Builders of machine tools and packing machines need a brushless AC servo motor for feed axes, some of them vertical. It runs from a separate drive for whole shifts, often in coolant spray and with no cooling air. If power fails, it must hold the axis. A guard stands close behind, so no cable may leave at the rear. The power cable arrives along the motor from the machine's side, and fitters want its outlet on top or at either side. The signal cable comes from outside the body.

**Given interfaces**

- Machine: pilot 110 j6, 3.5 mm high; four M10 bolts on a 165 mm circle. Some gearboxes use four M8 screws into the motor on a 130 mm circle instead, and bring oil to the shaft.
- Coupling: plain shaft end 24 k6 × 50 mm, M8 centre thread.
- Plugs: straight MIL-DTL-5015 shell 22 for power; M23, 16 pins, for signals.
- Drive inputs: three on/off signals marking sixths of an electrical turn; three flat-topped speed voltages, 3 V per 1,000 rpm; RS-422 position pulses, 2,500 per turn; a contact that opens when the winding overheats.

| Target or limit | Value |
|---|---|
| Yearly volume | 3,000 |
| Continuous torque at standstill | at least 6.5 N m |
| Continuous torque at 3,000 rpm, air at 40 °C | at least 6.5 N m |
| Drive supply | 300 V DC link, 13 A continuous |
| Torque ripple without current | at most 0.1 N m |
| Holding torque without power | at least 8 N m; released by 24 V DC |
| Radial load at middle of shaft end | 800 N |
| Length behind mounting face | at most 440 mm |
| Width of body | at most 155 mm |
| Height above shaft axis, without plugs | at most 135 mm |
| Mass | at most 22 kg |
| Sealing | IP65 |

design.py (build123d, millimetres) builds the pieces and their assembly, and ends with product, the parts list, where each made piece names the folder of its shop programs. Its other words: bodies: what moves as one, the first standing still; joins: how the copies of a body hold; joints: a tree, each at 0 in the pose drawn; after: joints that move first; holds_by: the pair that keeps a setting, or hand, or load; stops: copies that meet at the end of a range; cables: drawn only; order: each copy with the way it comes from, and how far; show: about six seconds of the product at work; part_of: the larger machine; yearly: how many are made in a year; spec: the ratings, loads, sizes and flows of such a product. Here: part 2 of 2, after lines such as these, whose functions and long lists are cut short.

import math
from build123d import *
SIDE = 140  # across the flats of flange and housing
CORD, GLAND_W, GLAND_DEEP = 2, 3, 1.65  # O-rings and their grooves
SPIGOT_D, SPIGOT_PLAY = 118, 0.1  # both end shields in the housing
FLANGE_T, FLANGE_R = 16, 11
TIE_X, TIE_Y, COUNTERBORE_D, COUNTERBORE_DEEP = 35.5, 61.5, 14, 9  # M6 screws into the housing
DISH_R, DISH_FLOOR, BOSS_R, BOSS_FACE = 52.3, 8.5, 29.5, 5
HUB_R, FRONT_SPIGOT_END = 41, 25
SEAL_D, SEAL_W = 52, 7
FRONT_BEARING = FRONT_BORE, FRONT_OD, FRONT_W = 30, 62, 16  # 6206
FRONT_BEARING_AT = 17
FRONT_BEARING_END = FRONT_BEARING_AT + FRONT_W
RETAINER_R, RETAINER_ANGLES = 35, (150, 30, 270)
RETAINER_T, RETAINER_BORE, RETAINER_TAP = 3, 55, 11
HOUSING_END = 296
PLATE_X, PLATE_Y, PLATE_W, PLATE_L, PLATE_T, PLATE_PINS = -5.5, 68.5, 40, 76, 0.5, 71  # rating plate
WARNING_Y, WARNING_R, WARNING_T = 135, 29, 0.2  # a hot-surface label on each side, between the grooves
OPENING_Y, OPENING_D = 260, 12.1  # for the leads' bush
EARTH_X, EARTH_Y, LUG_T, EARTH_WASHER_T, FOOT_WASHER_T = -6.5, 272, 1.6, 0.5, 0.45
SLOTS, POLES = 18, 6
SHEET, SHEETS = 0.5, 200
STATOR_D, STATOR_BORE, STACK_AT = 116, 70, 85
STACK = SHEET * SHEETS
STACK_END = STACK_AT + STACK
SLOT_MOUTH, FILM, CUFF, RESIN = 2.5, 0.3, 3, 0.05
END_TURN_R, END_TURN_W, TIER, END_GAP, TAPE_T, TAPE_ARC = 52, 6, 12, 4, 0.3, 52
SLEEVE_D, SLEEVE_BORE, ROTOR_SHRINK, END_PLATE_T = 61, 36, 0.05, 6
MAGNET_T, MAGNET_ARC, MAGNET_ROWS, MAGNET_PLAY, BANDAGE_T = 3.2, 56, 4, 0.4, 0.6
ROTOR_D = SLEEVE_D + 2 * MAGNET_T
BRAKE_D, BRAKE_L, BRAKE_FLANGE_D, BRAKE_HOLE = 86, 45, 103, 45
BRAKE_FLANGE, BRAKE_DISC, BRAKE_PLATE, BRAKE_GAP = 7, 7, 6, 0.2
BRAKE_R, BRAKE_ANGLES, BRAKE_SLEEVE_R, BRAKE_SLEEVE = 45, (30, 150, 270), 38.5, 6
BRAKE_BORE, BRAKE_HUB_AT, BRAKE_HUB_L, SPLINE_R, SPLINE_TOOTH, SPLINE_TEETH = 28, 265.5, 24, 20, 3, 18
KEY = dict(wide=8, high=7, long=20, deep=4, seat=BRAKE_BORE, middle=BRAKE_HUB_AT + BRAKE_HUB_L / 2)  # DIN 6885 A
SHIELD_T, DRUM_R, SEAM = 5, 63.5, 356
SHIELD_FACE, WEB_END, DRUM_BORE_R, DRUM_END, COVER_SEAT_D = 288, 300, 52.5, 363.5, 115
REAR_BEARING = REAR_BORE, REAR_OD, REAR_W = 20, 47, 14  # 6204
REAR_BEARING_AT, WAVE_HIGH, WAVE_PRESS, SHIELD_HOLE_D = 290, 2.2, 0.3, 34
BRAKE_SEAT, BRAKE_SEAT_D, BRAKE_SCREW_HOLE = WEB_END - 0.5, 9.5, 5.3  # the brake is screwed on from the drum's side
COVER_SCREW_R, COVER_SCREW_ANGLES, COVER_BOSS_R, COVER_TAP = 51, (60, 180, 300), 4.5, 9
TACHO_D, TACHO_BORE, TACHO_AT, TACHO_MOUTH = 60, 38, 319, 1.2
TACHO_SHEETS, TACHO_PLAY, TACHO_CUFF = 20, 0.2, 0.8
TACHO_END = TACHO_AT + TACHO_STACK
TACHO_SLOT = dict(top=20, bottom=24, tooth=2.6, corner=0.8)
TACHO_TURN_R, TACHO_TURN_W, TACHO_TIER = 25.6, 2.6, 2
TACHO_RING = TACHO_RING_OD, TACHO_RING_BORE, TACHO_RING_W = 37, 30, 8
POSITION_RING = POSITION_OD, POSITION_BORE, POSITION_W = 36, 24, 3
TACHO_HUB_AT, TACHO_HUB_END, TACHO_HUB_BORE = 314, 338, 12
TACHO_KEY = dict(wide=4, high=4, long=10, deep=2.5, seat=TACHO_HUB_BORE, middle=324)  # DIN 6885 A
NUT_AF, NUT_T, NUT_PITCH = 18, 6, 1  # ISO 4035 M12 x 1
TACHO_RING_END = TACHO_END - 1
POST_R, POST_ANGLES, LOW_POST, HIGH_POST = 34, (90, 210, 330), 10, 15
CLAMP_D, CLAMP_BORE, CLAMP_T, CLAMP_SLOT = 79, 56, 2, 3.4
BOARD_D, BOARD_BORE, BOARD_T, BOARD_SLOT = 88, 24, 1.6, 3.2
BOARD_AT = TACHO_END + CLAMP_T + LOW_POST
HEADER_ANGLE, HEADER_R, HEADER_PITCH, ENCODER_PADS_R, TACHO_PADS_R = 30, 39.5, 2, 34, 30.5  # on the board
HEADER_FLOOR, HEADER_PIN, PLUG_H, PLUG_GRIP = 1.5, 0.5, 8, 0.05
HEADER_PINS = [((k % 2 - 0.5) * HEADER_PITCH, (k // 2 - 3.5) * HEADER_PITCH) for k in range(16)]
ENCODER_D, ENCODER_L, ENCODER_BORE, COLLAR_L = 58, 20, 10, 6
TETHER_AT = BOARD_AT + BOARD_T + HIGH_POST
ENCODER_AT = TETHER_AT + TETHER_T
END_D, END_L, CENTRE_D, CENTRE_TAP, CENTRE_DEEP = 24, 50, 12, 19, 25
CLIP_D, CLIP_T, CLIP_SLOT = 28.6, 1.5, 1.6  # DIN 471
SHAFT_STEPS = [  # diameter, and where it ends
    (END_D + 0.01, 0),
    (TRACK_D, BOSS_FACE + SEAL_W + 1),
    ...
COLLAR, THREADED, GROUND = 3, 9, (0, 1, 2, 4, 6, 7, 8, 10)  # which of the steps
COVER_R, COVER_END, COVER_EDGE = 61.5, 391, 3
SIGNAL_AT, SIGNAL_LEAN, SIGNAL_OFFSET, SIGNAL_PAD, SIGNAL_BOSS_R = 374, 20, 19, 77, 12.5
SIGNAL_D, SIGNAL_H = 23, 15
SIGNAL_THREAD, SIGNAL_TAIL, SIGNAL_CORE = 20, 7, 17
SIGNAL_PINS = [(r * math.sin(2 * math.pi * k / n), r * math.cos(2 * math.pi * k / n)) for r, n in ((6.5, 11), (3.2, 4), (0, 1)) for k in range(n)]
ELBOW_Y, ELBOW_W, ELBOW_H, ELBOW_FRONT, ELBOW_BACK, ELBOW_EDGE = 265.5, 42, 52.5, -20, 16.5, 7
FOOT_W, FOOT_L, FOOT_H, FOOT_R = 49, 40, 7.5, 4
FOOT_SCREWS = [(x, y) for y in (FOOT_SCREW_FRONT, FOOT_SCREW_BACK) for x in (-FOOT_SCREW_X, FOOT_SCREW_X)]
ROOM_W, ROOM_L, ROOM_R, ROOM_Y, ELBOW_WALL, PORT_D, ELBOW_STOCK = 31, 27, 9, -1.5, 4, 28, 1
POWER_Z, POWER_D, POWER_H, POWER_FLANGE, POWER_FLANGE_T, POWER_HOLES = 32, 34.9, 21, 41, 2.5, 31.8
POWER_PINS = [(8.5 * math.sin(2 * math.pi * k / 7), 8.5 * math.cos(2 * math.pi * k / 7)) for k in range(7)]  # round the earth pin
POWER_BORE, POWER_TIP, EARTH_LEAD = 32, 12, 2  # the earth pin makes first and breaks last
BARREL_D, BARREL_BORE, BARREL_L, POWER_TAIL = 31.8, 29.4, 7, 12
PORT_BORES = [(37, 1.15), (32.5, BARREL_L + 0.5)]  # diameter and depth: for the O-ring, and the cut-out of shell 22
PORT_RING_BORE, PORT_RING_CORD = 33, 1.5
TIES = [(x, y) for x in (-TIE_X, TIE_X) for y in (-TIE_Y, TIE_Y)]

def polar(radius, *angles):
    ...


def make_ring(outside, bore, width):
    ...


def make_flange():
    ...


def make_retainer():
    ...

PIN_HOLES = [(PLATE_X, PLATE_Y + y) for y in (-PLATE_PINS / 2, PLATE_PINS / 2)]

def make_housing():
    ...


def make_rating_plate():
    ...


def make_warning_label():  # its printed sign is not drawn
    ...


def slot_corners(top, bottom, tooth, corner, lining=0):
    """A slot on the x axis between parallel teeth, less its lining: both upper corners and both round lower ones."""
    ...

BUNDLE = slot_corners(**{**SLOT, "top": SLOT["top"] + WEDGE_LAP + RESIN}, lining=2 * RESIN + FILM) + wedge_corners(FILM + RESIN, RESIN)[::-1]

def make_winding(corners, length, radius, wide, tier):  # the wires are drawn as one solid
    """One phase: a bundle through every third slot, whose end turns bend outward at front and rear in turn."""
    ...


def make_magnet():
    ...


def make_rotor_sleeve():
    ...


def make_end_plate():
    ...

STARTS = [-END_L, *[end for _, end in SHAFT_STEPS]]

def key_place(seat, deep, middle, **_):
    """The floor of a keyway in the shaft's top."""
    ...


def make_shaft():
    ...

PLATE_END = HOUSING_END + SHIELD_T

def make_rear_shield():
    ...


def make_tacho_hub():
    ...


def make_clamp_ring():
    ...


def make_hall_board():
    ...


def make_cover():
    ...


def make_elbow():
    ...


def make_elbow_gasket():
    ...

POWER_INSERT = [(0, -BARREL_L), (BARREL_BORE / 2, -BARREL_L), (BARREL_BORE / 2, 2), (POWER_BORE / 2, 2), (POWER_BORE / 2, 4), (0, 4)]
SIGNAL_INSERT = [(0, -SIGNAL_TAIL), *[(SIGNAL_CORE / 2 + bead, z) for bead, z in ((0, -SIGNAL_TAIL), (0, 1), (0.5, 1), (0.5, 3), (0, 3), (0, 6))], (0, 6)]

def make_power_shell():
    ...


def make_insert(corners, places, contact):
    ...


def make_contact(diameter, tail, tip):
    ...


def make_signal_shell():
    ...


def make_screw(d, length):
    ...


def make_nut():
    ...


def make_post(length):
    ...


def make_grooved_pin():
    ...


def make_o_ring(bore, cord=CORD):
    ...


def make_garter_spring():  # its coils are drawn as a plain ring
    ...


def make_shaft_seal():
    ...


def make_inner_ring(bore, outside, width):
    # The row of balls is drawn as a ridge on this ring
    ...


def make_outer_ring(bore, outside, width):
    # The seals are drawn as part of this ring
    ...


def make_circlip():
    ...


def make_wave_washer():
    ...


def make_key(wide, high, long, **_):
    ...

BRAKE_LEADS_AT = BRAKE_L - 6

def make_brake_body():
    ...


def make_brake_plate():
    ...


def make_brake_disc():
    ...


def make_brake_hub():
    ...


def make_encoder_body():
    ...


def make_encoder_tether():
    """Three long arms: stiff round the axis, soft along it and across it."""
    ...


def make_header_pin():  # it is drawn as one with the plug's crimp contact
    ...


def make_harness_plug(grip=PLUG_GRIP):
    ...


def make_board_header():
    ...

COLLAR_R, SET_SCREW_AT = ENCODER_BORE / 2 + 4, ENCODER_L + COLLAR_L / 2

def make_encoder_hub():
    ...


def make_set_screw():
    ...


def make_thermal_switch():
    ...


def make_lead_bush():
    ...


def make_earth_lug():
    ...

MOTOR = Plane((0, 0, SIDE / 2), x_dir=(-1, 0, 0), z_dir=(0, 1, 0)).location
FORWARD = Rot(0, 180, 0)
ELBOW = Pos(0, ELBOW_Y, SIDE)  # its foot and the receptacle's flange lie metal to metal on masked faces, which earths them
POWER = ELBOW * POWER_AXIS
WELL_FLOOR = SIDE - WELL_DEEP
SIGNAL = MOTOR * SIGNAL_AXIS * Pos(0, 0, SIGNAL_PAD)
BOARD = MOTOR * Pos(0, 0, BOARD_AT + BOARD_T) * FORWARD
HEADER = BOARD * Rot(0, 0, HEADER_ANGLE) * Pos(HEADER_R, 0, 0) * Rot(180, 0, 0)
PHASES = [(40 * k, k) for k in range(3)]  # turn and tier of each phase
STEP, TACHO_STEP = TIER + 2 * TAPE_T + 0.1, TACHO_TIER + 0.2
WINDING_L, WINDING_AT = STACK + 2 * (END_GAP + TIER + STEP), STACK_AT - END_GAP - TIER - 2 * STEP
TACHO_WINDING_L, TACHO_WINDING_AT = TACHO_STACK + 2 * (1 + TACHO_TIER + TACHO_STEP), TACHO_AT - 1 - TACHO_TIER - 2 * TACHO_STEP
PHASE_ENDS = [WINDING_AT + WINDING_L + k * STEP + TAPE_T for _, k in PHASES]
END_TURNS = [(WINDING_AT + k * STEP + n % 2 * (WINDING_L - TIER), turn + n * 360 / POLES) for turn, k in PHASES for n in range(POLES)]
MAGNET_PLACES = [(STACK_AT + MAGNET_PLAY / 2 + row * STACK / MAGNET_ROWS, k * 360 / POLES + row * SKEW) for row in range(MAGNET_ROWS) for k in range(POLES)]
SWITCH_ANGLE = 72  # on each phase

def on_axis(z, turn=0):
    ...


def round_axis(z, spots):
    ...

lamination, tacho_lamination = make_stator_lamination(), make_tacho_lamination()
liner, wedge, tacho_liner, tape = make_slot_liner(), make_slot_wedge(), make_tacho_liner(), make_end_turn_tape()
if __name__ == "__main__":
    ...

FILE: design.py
    magnet, end_plate, switch, header_pin = make_magnet(), make_end_plate(), make_thermal_switch(), make_header_pin()
    winding = make_winding(BUNDLE, WINDING_L, END_TURN_R, END_TURN_W, TIER)

    tacho_winding = make_winding(slot_corners(**{**TACHO_SLOT, "top": TACHO_SLOT["top"] + 0.4}, lining=2 * RESIN + FILM), TACHO_WINDING_L, TACHO_TURN_R, TACHO_TURN_W, TACHO_TIER)
    tie_screw, o_ring, pin = make_screw(6, 20), make_o_ring(SPIGOT_D - 2 * GLAND_DEEP), make_grooved_pin()
    power_pin, signal_pin = make_contact(2.4, POWER_TAIL, POWER_TIP), make_contact(1, SIGNAL_TAIL + 3, SIGNAL_H - 2)
    slots = [k * 360 / SLOTS for k in range(SLOTS)]
    posts, cover_screws = polar(POST_R, *POST_ANGLES), polar(COVER_SCREW_R, *COVER_SCREW_ANGLES)
    assembly = Compound(children=[
        MOTOR * make_housing(),  # Housing-1
        MOTOR * make_flange(),  # Front flange-1
        MOTOR * make_rear_shield(),  # Rear shield-1
        MOTOR * make_cover(),  # Feedback cover-1
        *[place * FORWARD * tie_screw for place in round_axis(COUNTERBORE_DEEP, TIES)],  # Flange screw
        *[place * tie_screw for place in round_axis(PLATE_END, TIES)],  # Shield screw
        *[place * make_ring(9, 4.3, 0.8) for place in round_axis(COVER_END, cover_screws)],  # Sealing washer
        *[place * make_screw(4, 35) for place in round_axis(COVER_END + 0.8, cover_screws)],  # Cover screw
        *[on_axis(z) * o_ring for z in ((FLANGE_T + FRONT_SPIGOT_END) / 2, (SHIELD_FACE + HOUSING_END) / 2)],  # Housing O-ring
        on_axis((SEAM + DRUM_END) / 2) * make_o_ring(COVER_SEAT_D - 2 * GLAND_DEEP),  # Cover O-ring-1
        Pos(PLATE_X, PLATE_Y, SIDE) * make_rating_plate(),  # Rating plate-1
        *[Pos(x, y, SIDE + PLATE_T) * pin for x, y in PIN_HOLES],  # Grooved pin
        *[Plane((way * SIDE / 2, WARNING_Y, SIDE / 2), x_dir=(0, way, 0), z_dir=(way, 0, 0)).location * make_warning_label() for way in (-1, 1)],  # Warning label
        *[on_axis(STACK_AT + k * SHEET) * lamination for k in range(SHEETS)],  # Stator lamination
        *[on_axis(STACK_AT, turn) * liner for turn in slots],  # Slot liner
        *[on_axis(STACK_AT, turn) * wedge for turn in slots],  # Slot wedge
        *[on_axis(WINDING_AT + k * STEP, turn) * winding for turn, k in PHASES],  # Phase winding
        *[on_axis(z, turn + (360 / POLES - TAPE_ARC) / 2) * tape for z, turn in END_TURNS],  # End turn tape
        *[on_axis(PHASE_ENDS[k], turn + SWITCH_ANGLE - 90) * Pos(0, END_TURN_R, 0) * switch for turn, k in PHASES],  # Thermal switch
        MOTOR * make_shaft(),  # Shaft-1
        on_axis(STACK_AT) * make_rotor_sleeve(),  # Rotor sleeve-1
        *[on_axis(z) * end_plate for z in (STACK_AT - END_PLATE_T, STACK_END)],  # Rotor end plate
        *[on_axis(z, turn) * magnet for z, turn in MAGNET_PLACES],  # Magnet
        on_axis(STACK_AT - END_PLATE_T) * make_ring(ROTOR_D + 2 * BANDAGE_T, ROTOR_D, STACK + 2 * END_PLATE_T),  # Bandage-1
        on_axis(BOSS_FACE + SEAL_W) * FORWARD * make_shaft_seal(),  # Shaft seal-1
        on_axis(BOSS_FACE + SEAL_W) * FORWARD * make_garter_spring(),  # Garter spring-1
        on_axis(FRONT_BEARING_AT - CLIP_T) * make_circlip(),  # Circlip-1
        on_axis(FRONT_BEARING_AT) * make_inner_ring(*FRONT_BEARING),  # Front bearing inner ring-1
        on_axis(FRONT_BEARING_AT) * make_outer_ring(*FRONT_BEARING),  # Front bearing outer ring-1
        on_axis(FRONT_BEARING_END) * make_retainer(),  # Bearing retainer-1
        *[place * make_screw(4, 12) for place in round_axis(FRONT_BEARING_END + RETAINER_T, polar(RETAINER_R, *RETAINER_ANGLES))],  # Retainer screw
        on_axis(REAR_BEARING_AT) * make_inner_ring(*REAR_BEARING),  # Rear bearing inner ring-1
        on_axis(REAR_BEARING_AT) * make_outer_ring(*REAR_BEARING),  # Rear bearing outer ring-1
        on_axis(REAR_BEARING_AT + REAR_W - WAVE_PRESS / 2) * make_wave_washer(),  # Wave washer-1
        MOTOR * key_place(**KEY) * make_key(**KEY),  # Key-1
        on_axis(BRAKE_HUB_AT) * make_brake_hub(),  # Brake hub-1
        on_axis(SHIELD_FACE) * FORWARD * make_brake_body(),  # Brake body-1
        on_axis(SHIELD_FACE) * FORWARD * make_brake_plate(),  # Brake plate-1
        on_axis(SHIELD_FACE) * FORWARD * make_brake_disc(),  # Brake disc-1
        *[place * make_screw(5, 20) for place in round_axis(BRAKE_SEAT, polar(BRAKE_R, *BRAKE_ANGLES))],  # Brake screw
        *[on_axis(TACHO_AT + k * SHEET) * tacho_lamination for k in range(TACHO_SHEETS)],  # Tacho lamination
        *[on_axis(TACHO_AT, turn) * tacho_liner for turn in slots],  # Tacho liner
        *[on_axis(TACHO_WINDING_AT + k * TACHO_STEP, turn) * tacho_winding for turn, k in PHASES],  # Tacho winding
        MOTOR * key_place(**TACHO_KEY) * make_key(**TACHO_KEY),  # Tacho key-1
        MOTOR * make_tacho_hub(),  # Tacho hub-1
        on_axis(TACHO_HUB_END) * make_nut(),  # Tacho nut-1
        on_axis(TACHO_RING_END - TACHO_RING_W) * make_ring(*TACHO_RING),  # Tacho magnet-1
        on_axis(TACHO_HUB_END - POSITION_W) * make_ring(*POSITION_RING),  # Position magnet-1
        on_axis(TACHO_END) * make_clamp_ring(),  # Clamp ring-1
        *[place * make_post(LOW_POST) for place in round_axis(TACHO_END + CLAMP_T, posts)],  # Board standoff
        BOARD * make_hall_board(),  # Hall board-1
        HEADER * make_board_header(),  # Board header-1
        *[HEADER * Pos(x, y, 0) * header_pin for x, y in HEADER_PINS],  # Header pin
        HEADER * make_harness_plug(),  # Harness plug-1
        *[place * make_post(HIGH_POST) for place in round_axis(BOARD_AT + BOARD_T, posts)],  # Encoder standoff
        on_axis(TETHER_AT) * make_encoder_tether(),  # Encoder tether-1
        on_axis(ENCODER_AT) * make_encoder_body(),  # Encoder body-1
        on_axis(ENCODER_AT) * make_encoder_hub(),  # Encoder hub-1
        on_axis(ENCODER_AT + SET_SCREW_AT) * Rot(-90, 0, 0) * Pos(0, 0, SHAFT_STEPS[-1][0] / 2 + 4) * make_set_screw(),  # Set screw-1
        *[place * make_screw(3, 5) for place in round_axis(ENCODER_AT, posts)],  # Encoder screw
        SIGNAL * make_signal_shell(),  # Signal shell-1

        SIGNAL * make_insert(SIGNAL_INSERT, SIGNAL_PINS, signal_pin),  # Signal insert-1
        *[SIGNAL * Pos(x, y, 0) * signal_pin for x, y in SIGNAL_PINS],  # Signal pin
        Pos(EARTH_X, EARTH_Y, WELL_FLOOR) * make_earth_lug(),  # Earth lug-1
        Pos(EARTH_X, EARTH_Y, WELL_FLOOR + LUG_T) * make_ring(8, 4.3, EARTH_WASHER_T),  # Earth washer-1
        Pos(EARTH_X, EARTH_Y, WELL_FLOOR + LUG_T + EARTH_WASHER_T) * make_screw(4, 10),  # Earth screw-1
        Pos(0, OPENING_Y, WELL_FLOOR) * make_lead_bush(),  # Lead bush-1
        Pos(0, ELBOW_Y + ROOM_Y, WELL_FLOOR) * make_elbow_gasket(),  # Elbow gasket-1
        ELBOW * make_elbow(),  # Connector elbow-1

        *[ELBOW * Pos(x, y, FOOT_H) * make_ring(5.5, 3.2, FOOT_WASHER_T) for x, y in FOOT_SCREWS],  # Elbow washer
        *[ELBOW * Pos(x, y, FOOT_H + FOOT_WASHER_T) * make_screw(3, 16) for x, y in FOOT_SCREWS],  # Elbow screw
        POWER * Pos(0, 0, -PORT_BORES[0][1] / 2) * make_o_ring(PORT_RING_BORE, PORT_RING_CORD),  # Receptacle O-ring-1
        POWER * make_power_shell(),  # Power shell-1
        POWER * make_insert(POWER_INSERT, [(0, 0), *POWER_PINS], power_pin),  # Power insert-1
        POWER * make_contact(2.4, POWER_TAIL, POWER_TIP + EARTH_LEAD),  # Earth pin-1
        *[POWER * Pos(x, y, 0) * power_pin for x, y in POWER_PINS],  # Power pin
        *[POWER * Pos(0, 0, POWER_FLANGE_T) * place * make_screw(3, 8) for place in GridLocations(POWER_HOLES, POWER_HOLES, 2, 2)],  # Receptacle screw
    ])


def made(folder, material, finish, **more):
    return {"folder": folder, "material": material, "finish": finish, **more}


def bought(name, material, finish, **more):
    return {"bought": name, "material": material, "finish": finish, **more}


def black_screw(size):
    return {"bought": "ISO4762 " + size, "finish": "blackened steel"}


def thread(male, d, pitch, start, end):
    return {"male": male, "d": d, "pitch": pitch, "from": start, "to": end}


def standoff(length):
    threads = [thread(True, 3, 0.5, [0, 0, -0.75], [0, 0, -6]), thread(False, 3, 0.5, [0, 0, length], [0, 0, length - 6])]
    return bought(f"male-female hexagon standoff M3 x {length} + 6, 5.5 across flats, brass", "brass", "brass", threads=threads)


BRAKE = "spring-applied servo brake 9 N m, 24 V 18 W, for 120 C, body 86 x 45, flange 103 with three M5"
ENCODER = "hollow-shaft incremental encoder 58 x 26, bore 10, 2500 lines, 5 V, RS-422, with spring tether"
POWER_PLUG = "box-mount circular receptacle, shell 22, 7 pins and leading earth, 500 V 23 A"
SIGNAL_PLUG = "screw-in circular receptacle M23, 16 crimp pins, 60 V 7 A, sealed by its own O-ring"
BOARD_PLUG = "shrouded header 2 x 8, pitch 2, 50 V 2 A, for 125 C"
SEAL = "rotary shaft seal 30 x 52 x 7, type A, fkm"
PIECES = {
    "Housing": made("housing", "aluminium 6063-T6", "black paint"),
    "Front flange": made("front_flange", "aluminium A356", "aluminium"),  # its rim is painted with the housing
    "Rear shield": made("rear_shield", "aluminium A356", "black paint"),
    "Feedback cover": made("feedback_cover", "aluminium A356", "black paint"),
    "Connector elbow": made("connector_elbow", "aluminium A356", "black paint"),
    "Elbow gasket": made("elbow_gasket", "rubber NBR", "black rubber"),
    "Rating plate": made("rating_plate", "aluminium 5052-H32", "aluminium"),
    "Shaft": made("shaft", "steel C45", "steel", threads=[thread(True, TACHO_HUB_BORE, NUT_PITCH, [0, 0, STARTS[THREADED + 1]], [0, 0, STARTS[THREADED]])]),
    "Rotor sleeve": made("rotor_sleeve", "structural steel S355", "steel"),
    "Rotor end plate": made("rotor_end_plate", "aluminium 6061-T6", "aluminium"),
    "Bearing retainer": made("bearing_retainer", "mild steel S235", "zinc steel"),
    "Stator lamination": made("stator_lamination", "electrical steel M400-50A", "steel"),
    "Tacho lamination": made("tacho_lamination", "steel DC01", "steel"),
    "Slot liner": made("slot_liner", "PET", "white plastic", flexible=True),  # all three are class F (155 C) polyester fleece and film laminate, DMD
    "Slot wedge": made("slot_wedge", "PET", "white plastic", flexible=True),
    "Tacho liner": made("tacho_liner", "PET", "white plastic", flexible=True),
    "Tacho hub": made("tacho_hub", "free-cutting steel 11SMnPb30", "steel"),
    "Clamp ring": made("clamp_ring", "mild steel S235", "zinc steel"),
    "Hall board": made("hall_board", "FR4", "green"),
    "Phase winding": bought("enamelled copper wire 2 x 1.0, class H, 24 turns, resin-impregnated", "copper", "copper", grams=440),
    "End turn tape": bought("glass-cloth insulating tape 0.15 x 15, class H, half-lapped", "glass cloth", "white plastic", grams=0.8),
    "Tacho winding": bought("enamelled copper wire 0.3, class H, 21 turns, resin-impregnated", "copper", "copper", grams=4),
    "Thermal switch": bought("winding thermal switch 145 C, opens when hot, 250 V 2.5 A", "steel in a polyester sleeve", "white plastic", grams=1),
    "Magnet": bought("neodymium arc magnet N35UH, R 30.5 x 3.2 x 24.6, 56 degrees, unmagnetised", "neodymium", "nickel", grams=19),
    "Bandage": bought("glass-epoxy banding tape 0.3 x 20, two layers", "glass-epoxy", "#b9a85a plastic", grams=32),
    "Tacho magnet": bought("samarium-cobalt ring magnet 37 x 30 x 8, 6 poles on the rim", "samarium-cobalt", "dark grey", grams=24),
    "Position magnet": bought("ferrite ring magnet 36 x 24 x 3, 6 poles on the face", "ferrite", "dark grey", grams=8),
    "Front bearing inner ring": bought("ball bearing 6206-2RS, 30 x 62 x 16", "bearing steel", "steel", grams=70),
    "Front bearing outer ring": bought("ball bearing 6206-2RS, 30 x 62 x 16", "bearing steel", "steel", grams=130),
    "Rear bearing inner ring": bought("ball bearing 6204-2RS, 20 x 47 x 14", "bearing steel", "steel", grams=38),
    "Rear bearing outer ring": bought("ball bearing 6204-2RS, 20 x 47 x 14", "bearing steel", "steel", grams=68),
    "Wave washer": bought("wave spring washer for bearing 6204, 46.6 x 39.2 x 0.6, 3.3 high when free, 90 N at 2.2", "spring steel", "bright steel", grams=2.3, flexible=True),
    "Circlip": bought("shaft circlip DIN 471 30 x 1.5, groove 28.6 x 1.6", "spring steel", "blackened spring steel", grams=3.2, flexible=True),
    "Shaft seal": bought(SEAL, "rubber FKM", "black rubber", grams=18),
    "Garter spring": bought(SEAL, "spring steel", "bright steel", grams=0.7),
    "Housing O-ring": bought("O-ring 113 x 2, NBR", "rubber NBR", "black rubber", grams=1.4),  # both are stretched 1.5% onto their grooves
    "Cover O-ring": bought("O-ring 110 x 2, NBR", "rubber NBR", "black rubber", grams=1.4),
    "Receptacle O-ring": {"bought": "ORING 33x1.5", "material": "rubber NBR"},
    "Key": bought("parallel key DIN6885 A 8 x 7 x 20, steel C45", "steel C45", "bright steel", grams=8),
    "Tacho key": bought("parallel key DIN6885 A 4 x 4 x 10, steel C45", "steel C45", "bright steel", grams=1.1),
    "Brake body": bought(BRAKE, "mild steel S235", "zinc steel", grams=1150, threads=[thread(False, 5, 0.8, [x, y, 0], [x, y, BRAKE_FLANGE]) for x, y in polar(BRAKE_R, *BRAKE_ANGLES)]),
    "Brake plate": bought(BRAKE, "mild steel S235", "nitrided grey steel", grams=195),
    "Brake disc": bought(BRAKE, "aluminium disc with linings", "black linings", grams=40),
    "Brake hub": bought("splined hub for the brake, bore 28, keyway 8, 24 long", "steel C45", "blackened steel", grams=130),
    "Encoder tether": bought(ENCODER, "stainless spring steel 301", "bright steel", grams=4, flexible=True),
    "Encoder body": bought(ENCODER, "aluminium", "aluminium", grams=110),
    "Encoder hub": bought(ENCODER, "stainless steel", "steel", grams=25, threads=[thread(False, 3, 0.5, [0, COLLAR_R, SET_SCREW_AT], [0, ENCODER_BORE / 2, SET_SCREW_AT])]),
    "Power shell": bought(POWER_PLUG, "aluminium, plated", "nickel", grams=28),  # its flange is painted with the elbow
    "Power insert": bought(POWER_PLUG, "PBT-GF30 V0", "black plastic", grams=8),
    "Power pin": bought(POWER_PLUG, "brass, plated", "gold", grams=1),
    "Earth pin": bought(POWER_PLUG, "brass, plated", "gold", grams=1),
    "Board header": bought(BOARD_PLUG, "PA6-GF30 V0", "black plastic", grams=0.7),
    "Header pin": bought(BOARD_PLUG, "brass, plated", "gold", grams=0.02),
    "Harness plug": bought("crimp socket 2 x 8, pitch 2, 50 V 2 A, for 125 C", "PA6-GF30 V0", "black plastic", grams=1),
    "Signal shell": bought(SIGNAL_PLUG, "brass, nickel plated", "nickel", grams=24, threads=[thread(True, SIGNAL_THREAD, 1, [0, 0, 0], [0, 0, -SIGNAL_TAIL])]),
    "Signal insert": bought(SIGNAL_PLUG, "PBT-GF30 V0", "black plastic", grams=4),
    "Signal pin": bought(SIGNAL_PLUG, "brass, plated", "gold", grams=0.2),
    "Earth lug": bought("bare ring terminal 2.5 mm2, M4", "copper, tinned", "tin", grams=1.2),
    "Earth washer": bought("serrated lock washer DIN 6798 A 4.3 x 8 x 0.5", "spring steel", "zinc steel", grams=0.1),  # drawn without teeth
    "Elbow washer": bought("ribbed safety washer 3.2 x 5.5 x 0.45, for socket screws", "spring steel", "zinc steel", grams=0.06),  # no ribs drawn
    "Lead bush": bought("flanged plain bush 10 x 12 x 15, flange 18, plastic", "PA6-GF30", "grey plastic", grams=1),
    "Grooved pin": bought("grooved pin 1.6 x 4, round head, steel, ISO 8746", "mild steel", "zinc steel", grams=0.1),
    "Warning label": bought("hot-surface warning label ISO 7010 W017, 50 mm triangle, self-adhesive laminated polyester, for 150 C", "PET", "yellow plastic", grams=0.3),
    "Board standoff": standoff(LOW_POST),
    "Encoder standoff": standoff(HIGH_POST),
    "Sealing washer": {"bought": "NYLON M4"},
    "Tacho nut": {"bought": "ISO4035 M12x1"},
    "Set screw": {"bought": "ISO4026 M3x4"},
    "Earth screw": {"bought": "ISO4762 M4x10"},
    "Flange screw": black_screw("M6x20"),
    "Shield screw": black_screw("M6x20"),
    "Cover screw": black_screw("M4x35"),
    "Retainer screw": black_screw("M4x12"),
    "Brake screw": black_screw("M5x20"),
    "Encoder screw": black_screw("M3x5"),
    "Elbow screw": black_screw("M3x16"),
    "Receptacle screw": black_screw("M3x8"),
}


def copies(name, count):
    return [f"{name}-{k + 1}" for k in range(count)]


def put(names, way=None, travel=0, **more):
    return {"put": names if isinstance(names, list) else [names], **({"from": way, "travel": travel} if way else {}), **more}


def at(place, x=0, y=0, z=0):
    return list((place * Pos(x, y, z)).position)


def spot(radius, angle, z):
    return at(MOTOR, *polar(radius, angle)[0], z)


def lead(d, colour, *points):
    ways = [Vector(b) - Vector(a) for a, b in zip([points[0], *points], [*points[1:], points[-1]])]
    return {"d": d, "finish": colour + " plastic", "through": [["frame", point, list(way.normalized())] for point, way in zip(points, ways)]}


def to_power_pin(k, angle):
    """Over the brake's coil body, up through the bush and forward onto a pin."""
    x, y = POWER_PINS[k]
    return [spot(LEADS_R, angle, OPENING_Y - 10), *[[x / 3, OPENING_Y + y / 3, SIDE + z] for z in (-16.5, 4)], at(POWER, x, y, -POWER_TAIL - 5), at(POWER, x, y, -POWER_TAIL)]


def to_signal_pin(k):
    """From the harness plug in a service loop round the encoder, and up onto a pin."""
    x, y = SIGNAL_PINS[k]
    start = [at(HEADER, *HEADER_PINS[k], HEADER_FLOOR + PLUG_H + rise) for rise in (0, 6)]
    loop = [spot(39 + k % 4, angle, z + k // 4) for angle, z in ((175, 364), (205, 365), (225, 369), (205, 375), (175, 375), (150, 374))]
    return [*start, *loop, at(SIGNAL, x, y, -24), at(SIGNAL, x, y, -SIGNAL_TAIL - 3)]


def winding_end(k, angle, rise=0):
    return spot(END_TURN_R, angle, PHASE_ENDS[k] - TAPE_T + rise)


def switch_end(k, side):
    return spot(END_TURN_R, PHASES[k][0] + SWITCH_ANGLE + 6.5 * side, PHASE_ENDS[k] + 1.5)


def tacho_end(k, angle):
    return spot(TACHO_TURN_R + TACHO_TURN_W / 2, angle, TACHO_WINDING_AT + TACHO_WINDING_L + k * TACHO_STEP - TACHO_TIER / 2)


def board_pad(radius, across, z):
    return at(BOARD * Rot(0, 0, HEADER_ANGLE), radius, across, z)


def to_tacho_pad(k, angle):
    return [spot(30, angle, TACHO_END + 7), *[board_pad(TACHO_PADS_R, TACHO_PADS[k], BOARD_T + rise) for rise in (3, 0)]]


LEADS_R, BEHIND = 49, PHASE_ENDS[-1] + 5
ENCODER_PADS, TACHO_PADS = [(3 - k) * HEADER_PITCH for k in range(8)], [(-0.5 - k) * HEADER_PITCH for k in range(4)]  # across their rows
CABLES = [
    *[lead(2.4, colour, winding_end(k, angle), spot(END_TURN_R, angle, BEHIND), *to_power_pin(pin, end))
      for k, colour, angle, end, pin in ((0, "brown", 92, 90, 0), (1, "black", 130, 97, 1), (2, "grey", 72, 83, 6))],
    *[lead(2.4, "blue", winding_end(k, angle), spot(END_TURN_R, angle, BEHIND), spot(END_TURN_R, 202, BEHIND + 1), winding_end(2, 190)) for k, angle in ((0, 210), (1, 228))],  # star point
    lead(2.4, "green and yellow", [EARTH_X + 14, EARTH_Y, WELL_FLOOR + 2.1], [EARTH_X + 17, EARTH_Y - 1, SIDE + 6], at(POWER, 0, 0, -POWER_TAIL - 8), at(POWER, 0, 0, -POWER_TAIL)),
    *[lead(1.6, colour, spot(BRAKE_D / 2, angle, SHIELD_FACE - BRAKE_LEADS_AT), *to_power_pin(pin, angle)[1:]) for colour, angle, pin in (("red", 102, 3), ("blue", 78, 4))],
    lead(1.2, "white", switch_end(0, -1), spot(END_TURN_R + 2, 86, PHASE_ENDS[0] + 6), spot(END_TURN_R + 2, 86, BEHIND), *to_power_pin(5, 86)),  # the three switches are in series
    lead(1.2, "white", switch_end(0, 1), spot(END_TURN_R, 95, PHASE_ENDS[0] + 6), spot(END_TURN_R, 96, PHASE_ENDS[1] + 3), switch_end(1, -1)),
    lead(1.2, "white", switch_end(1, 1), spot(END_TURN_R, 135, PHASE_ENDS[1] + 6), spot(END_TURN_R, 136, PHASE_ENDS[2] + 3), switch_end(2, -1)),
    lead(1.2, "white", switch_end(2, 1), *[spot(LEADS_R, angle, BEHIND + 4) for angle in (160, 135, 110)], *to_power_pin(2, 94)),
    *[lead(0.8, "yellow", tacho_end(k, angle), *to_tacho_pad(k, angle)) for k, angle in ((0, 115), (1, 130), (2, 170))],
    lead(0.8, "blue", tacho_end(0, 195), spot(29, 190, TACHO_END + 8), tacho_end(2, 160)),  # tacho star point
    lead(0.8, "blue", tacho_end(1, 140), spot(29, 145, TACHO_END + 8), tacho_end(2, 160)),
    lead(0.8, "blue", tacho_end(2, 160), *to_tacho_pad(3, 160)),
    *[lead(0.8, colour, spot(ENCODER_D / 2, 180 - HEADER_ANGLE - 2 * across, ENCODER_AT + 4), board_pad(30.5, across, -13), board_pad(ENCODER_PADS_R, across, -5), board_pad(ENCODER_PADS_R, across, 0))
      for across, colour in zip(ENCODER_PADS, ("red", "black", "green", "brown", "grey", "pink", "violet", "white"))],  # supply, and A, B and Z in pairs
    *[lead(0.8, ("white", "brown")[k % 2], *to_signal_pin(k)) for k in range(len(SIGNAL_PINS))],
]

LAMINATIONS, TACHO_LAMINATIONS = copies("Stator lamination", SHEETS), copies("Tacho lamination", TACHO_SHEETS)
LINERS, WEDGES, MAGNETS = copies("Slot liner", SLOTS), copies("Slot wedge", SLOTS), copies("Magnet", POLES * MAGNET_ROWS)
TAPES, SWITCHES, TACHO_LINERS = copies("End turn tape", SLOTS), copies("Thermal switch", 3), copies("Tacho liner", SLOTS)
WINDINGS, TACHO_WINDINGS, END_PLATES = copies("Phase winding", 3), copies("Tacho winding", 3), copies("Rotor end plate", 2)
HEADER_PARTS = ["Board header-1", *copies("Header pin", len(HEADER_PINS))]
LOCKED = [("Flange screw", 4, "Housing-1"), ("Shield screw", 4, "Housing-1"), ("Retainer screw", 3, "Front flange-1"), ("Brake screw", 3, "Brake body-1"),
          ("Cover screw", 3, "Rear shield-1"), ("Board standoff", 3, "Rear shield-1"), ("Tacho nut", 1, "Shaft-1"), ("Signal shell", 1, "Feedback cover-1"),
          ("Receptacle screw", 4, "Connector elbow-1"), ("Set screw", 1, "Encoder hub-1")]
FRONT, REAR, TOP = [0, -1, 0], [0, 1, 0], [0, 0, 1]
LEANING = [math.sin(math.radians(SIGNAL_LEAN)), 0, math.cos(math.radians(SIGNAL_LEAN))]
product = {
    "name": "Brushless AC servo motor",
    "yearly": 3000,
    "pieces": PIECES,
    "bodies": {
        "frame": ["Housing-1"],
        "rotor": ["Shaft-1", "Rotor sleeve-1", *END_PLATES, *MAGNETS, "Bandage-1", "Circlip-1", "Front bearing inner ring-1", "Rear bearing inner ring-1",
                  "Key-1", "Brake hub-1", "Brake disc-1", "Tacho key-1", "Tacho hub-1", "Tacho nut-1", "Tacho magnet-1", "Position magnet-1", "Encoder hub-1", "Set screw-1"],
        "armature": ["Brake plate-1"]},
    "joins": [
        *[[a, b, "glue"] for stack in (LAMINATIONS, [*TACHO_LAMINATIONS, "Clamp ring-1"]) for a, b in zip(stack, stack[1:])],  # baked bonding varnish
        *[[name, "Housing-1", "press"] for name in LAMINATIONS],  # shrunk in
        *[[name, stack[0], "glue"] for stack, liners in ((LAMINATIONS, LINERS), (TACHO_LAMINATIONS, TACHO_LINERS)) for name in liners],  # resin bonds them to every lamination
        *[[phases[2 * k % 3], name, "glue"] for phases, films in ((WINDINGS, WEDGES), (WINDINGS, LINERS), (TACHO_WINDINGS, TACHO_LINERS)) for k, name in enumerate(films)],
        *[[WINDINGS[k // POLES], name, "glue"] for k, name in enumerate(TAPES)],
        *[[TAPES[k * POLES + 1], name, "glue"] for k, name in enumerate(SWITCHES)],
        *[[name, "Shaft-1", "press"] for name in ("Rotor sleeve-1", *END_PLATES, "Front bearing inner ring-1", "Rear bearing inner ring-1", "Key-1", "Brake hub-1", "Tacho key-1")],
        *[[name, "Rotor sleeve-1", "glue"] for name in MAGNETS],  # in a jig that sets pitch and skew from the keyway; magnetised north and south in turn once banded
        *[["Bandage-1", name, "glue"] for name in END_PLATES + MAGNETS],
        ["Tacho magnet-1", "Tacho hub-1", "glue"], ["Position magnet-1", "Tacho hub-1", "glue"],  # magnetised on the hub, from its keyway
        *[[name, "Hall board-1", "solder"] for name in HEADER_PARTS], ["Harness plug-1", "Board header-1", "press"],
        ["Lead bush-1", "Housing-1", "glue"],
        *[[name, into, "glue"] for screw, count, into in LOCKED for name in copies(screw, count)],  # removable thread-locking sealant
        *[[f"{upper}-{k}", f"{lower}-{k}", "glue"] for upper, lower in (("Encoder screw", "Encoder standoff"), ("Encoder standoff", "Board standoff")) for k in (1, 2, 3)],
        ["Circlip-1", "Shaft-1", "snap"], ["Shaft seal-1", "Front flange-1", "press"],
        *[[name, "Housing-1", "press"] for name in copies("Grooved pin", 2)],
        *[[name, "Housing-1", "glue"] for name in copies("Warning label", 2)]],
    "joints": [
        {"name": "brake", "type": "slide", "on": "frame", "moves": "armature", "at": [0, SHIELD_FACE, SIDE / 2], "axis": FRONT, "range": [0, BRAKE_GAP],
         "holds_by": ["Brake plate-1", "Brake body-1"]},  # by the brake's own springs; its coil pulls the plate off
        {"name": "shaft", "type": "hinge", "on": "frame", "moves": "rotor", "at": [0, 0, SIDE / 2], "axis": REAR, "after": {"brake": BRAKE_GAP},
         "holds_by": ["Brake disc-1", "Brake body-1"]}],
    "stops": [{"joint": "brake", "at": 0, "between": ["Brake plate-1", "Brake disc-1"]}, {"joint": "brake", "at": BRAKE_GAP, "between": ["Brake plate-1", "Brake body-1"]}],
    "cables": CABLES,
    "order": [
        put("Housing-1"),
        {"group": "stator", "steps": [
            put(LAMINATIONS[0]), *[put(name, REAR, 2) for name in LAMINATIONS[1:]], put(LINERS, REAR, STACK + 10),
            *[step for k, name in enumerate(WINDINGS) for step in (put(name, in_place="wound"), put(TAPES[k * POLES:(k + 1) * POLES], in_place="wound"), put(SWITCHES[k], REAR, 10))],
            put(WEDGES, REAR, WINDING_L)]},
        put("@stator", FRONT, PHASE_ENDS[-1]), put("Lead bush-1", TOP, 20),  # the housing is heated to 200 C to take the stack

        {"group": "rotor", "steps": [
            put("Shaft-1"), *[put(name, REAR, 330) for name in (END_PLATES[0], "Rotor sleeve-1", END_PLATES[1])],
            *[put(name, at(Rot(0, 180 + MAGNET_ARC / 2 + turn, 0), 1), 10) for name, (_, turn) in zip(MAGNETS, MAGNET_PLACES)],
            put("Bandage-1", in_place="wound"), put(["Key-1", "Tacho key-1"], TOP, 10), put("Brake hub-1", REAR, 125),  # then the rotor is balanced by drilling its end plates
            put("Bearing retainer-1", FRONT, 90),
            put(["Front bearing inner ring-1", "Front bearing outer ring-1"], FRONT, 90), put("Circlip-1", FRONT, 70),
            {"group": "flange", "steps": [put("Front flange-1"), put("Housing O-ring-1", REAR, 20)]}, put("@flange", FRONT, 90),
            put(copies("Retainer screw", 3), REAR, 15), put(["Shaft seal-1", "Garter spring-1"], FRONT, 70)]},
        put("@rotor", FRONT, 400), put(copies("Flange screw", 4), FRONT, 35),
        put(["Brake body-1", "Brake plate-1", "Brake disc-1"], REAR, 150),  # onto its hub; all leads go up through the bush while the housing is open
        put(["Rear bearing inner ring-1", "Rear bearing outer ring-1"], REAR, 100),  # pressed by its inner ring
        {"group": "shield", "steps": [put("Rear shield-1"), put("Housing O-ring-2", FRONT, 10), put("Cover O-ring-1", REAR, 10), put("Wave washer-1", FRONT, 25)]},
        put("@shield", REAR, 100), put(copies("Shield screw", 4), REAR, 25),
        put(copies("Brake screw", 3), REAR, 90),  # turning the shaft brings the brake's threads into line
        {"group": "tacho rotor", "steps": [put("Tacho hub-1"), put("Tacho magnet-1", FRONT, 20), put("Position magnet-1", REAR, 10)]},
        put("@tacho rotor", REAR, 80), put("Tacho nut-1", REAR, 50),
        {"group": "tacho stator", "steps": [
            put(TACHO_LAMINATIONS[0]), *[put(name, REAR, 2) for name in TACHO_LAMINATIONS[1:]], put("Clamp ring-1", REAR, 5), put(TACHO_LINERS, REAR, 20),
            *[put(name, in_place="wound") for name in TACHO_WINDINGS]]},
        put("@tacho stator", REAR, 80), put(copies("Board standoff", 3), REAR, 60),  # timed against the main winding's voltage, then tightened
        {"group": "board", "steps": [put("Hall board-1"), put(HEADER_PARTS, REAR, 5)]},
        put("@board", REAR, 50), put(copies("Encoder standoff", 3), REAR, 50),  # timed likewise
        put(["Encoder tether-1", "Encoder body-1", "Encoder hub-1"], REAR, 35), put(copies("Encoder screw", 3), REAR, 30), put("Set screw-1", TOP, 10),

        put("Harness plug-1", REAR, 40),  # the receptacle is crimped to this harness on the bench, and screwed into the cover while the plug is free
        {"group": "cover", "steps": [put("Feedback cover-1"), put(["Signal shell-1", "Signal insert-1", *copies("Signal pin", len(SIGNAL_PINS))], LEANING, 20)]},
        put("@cover", REAR, 40), put(copies("Sealing washer", 3), REAR, 5), put(copies("Cover screw", 3), REAR, 40),
        put("Earth lug-1", TOP, 10), put("Earth washer-1", TOP, 10), put("Earth screw-1", TOP, 15),
        put("Elbow gasket-1", TOP, 10), put("Connector elbow-1", TOP, 15),
        *[put(name, [math.copysign(1, x), 0, 0], 15) for name, (x, _) in zip(copies("Elbow washer", 4), FOOT_SCREWS)],
        *[put(name, path=[[0, 0, 17], [math.copysign(15, x), 0, 0]]) for name, (x, _) in zip(copies("Elbow screw", 4), FOOT_SCREWS)],
        put("Receptacle O-ring-1", FRONT, 10), put(["Power shell-1", "Power insert-1", "Earth pin-1", *copies("Power pin", len(POWER_PINS))], FRONT, 20),
        put(copies("Receptacle screw", 4), FRONT, 25), put("Rating plate-1", TOP, 10), put(copies("Grooved pin", 2), TOP, 10),
        *[put(name, [way, 0, 0], 10) for name, way in zip(copies("Warning label", 2), (-1, 1))]],
    "show": [{"move": {"brake": BRAKE_GAP}, "seconds": 0.5}, {"move": {"shaft": 720}, "seconds": 3}, {"move": {"shaft": 0}, "seconds": 2}, {"move": {"brake": 0}, "seconds": 0.5}],
    "part_of": "machine tool feed axis",
    "spec": {
        "size": [SIDE + 2 * WARNING_T, END_L + COVER_END + 5, None], "grams": 20000, "volts": 300, "watts": 2350, "ip": 65,
        "mates": [["Front flange-1", "PCD 165"], ["Front flange-1", "PCD 130"], ["Shaft-1", "M8"]],
        "loads": [{"joint": "shaft", "newton_metres": 7.5}, {"on": "Shaft-1", "newtons": 800, "way": [0, 0, -1], "at": [0, -END_L / 2, SIDE / 2]}]},
}
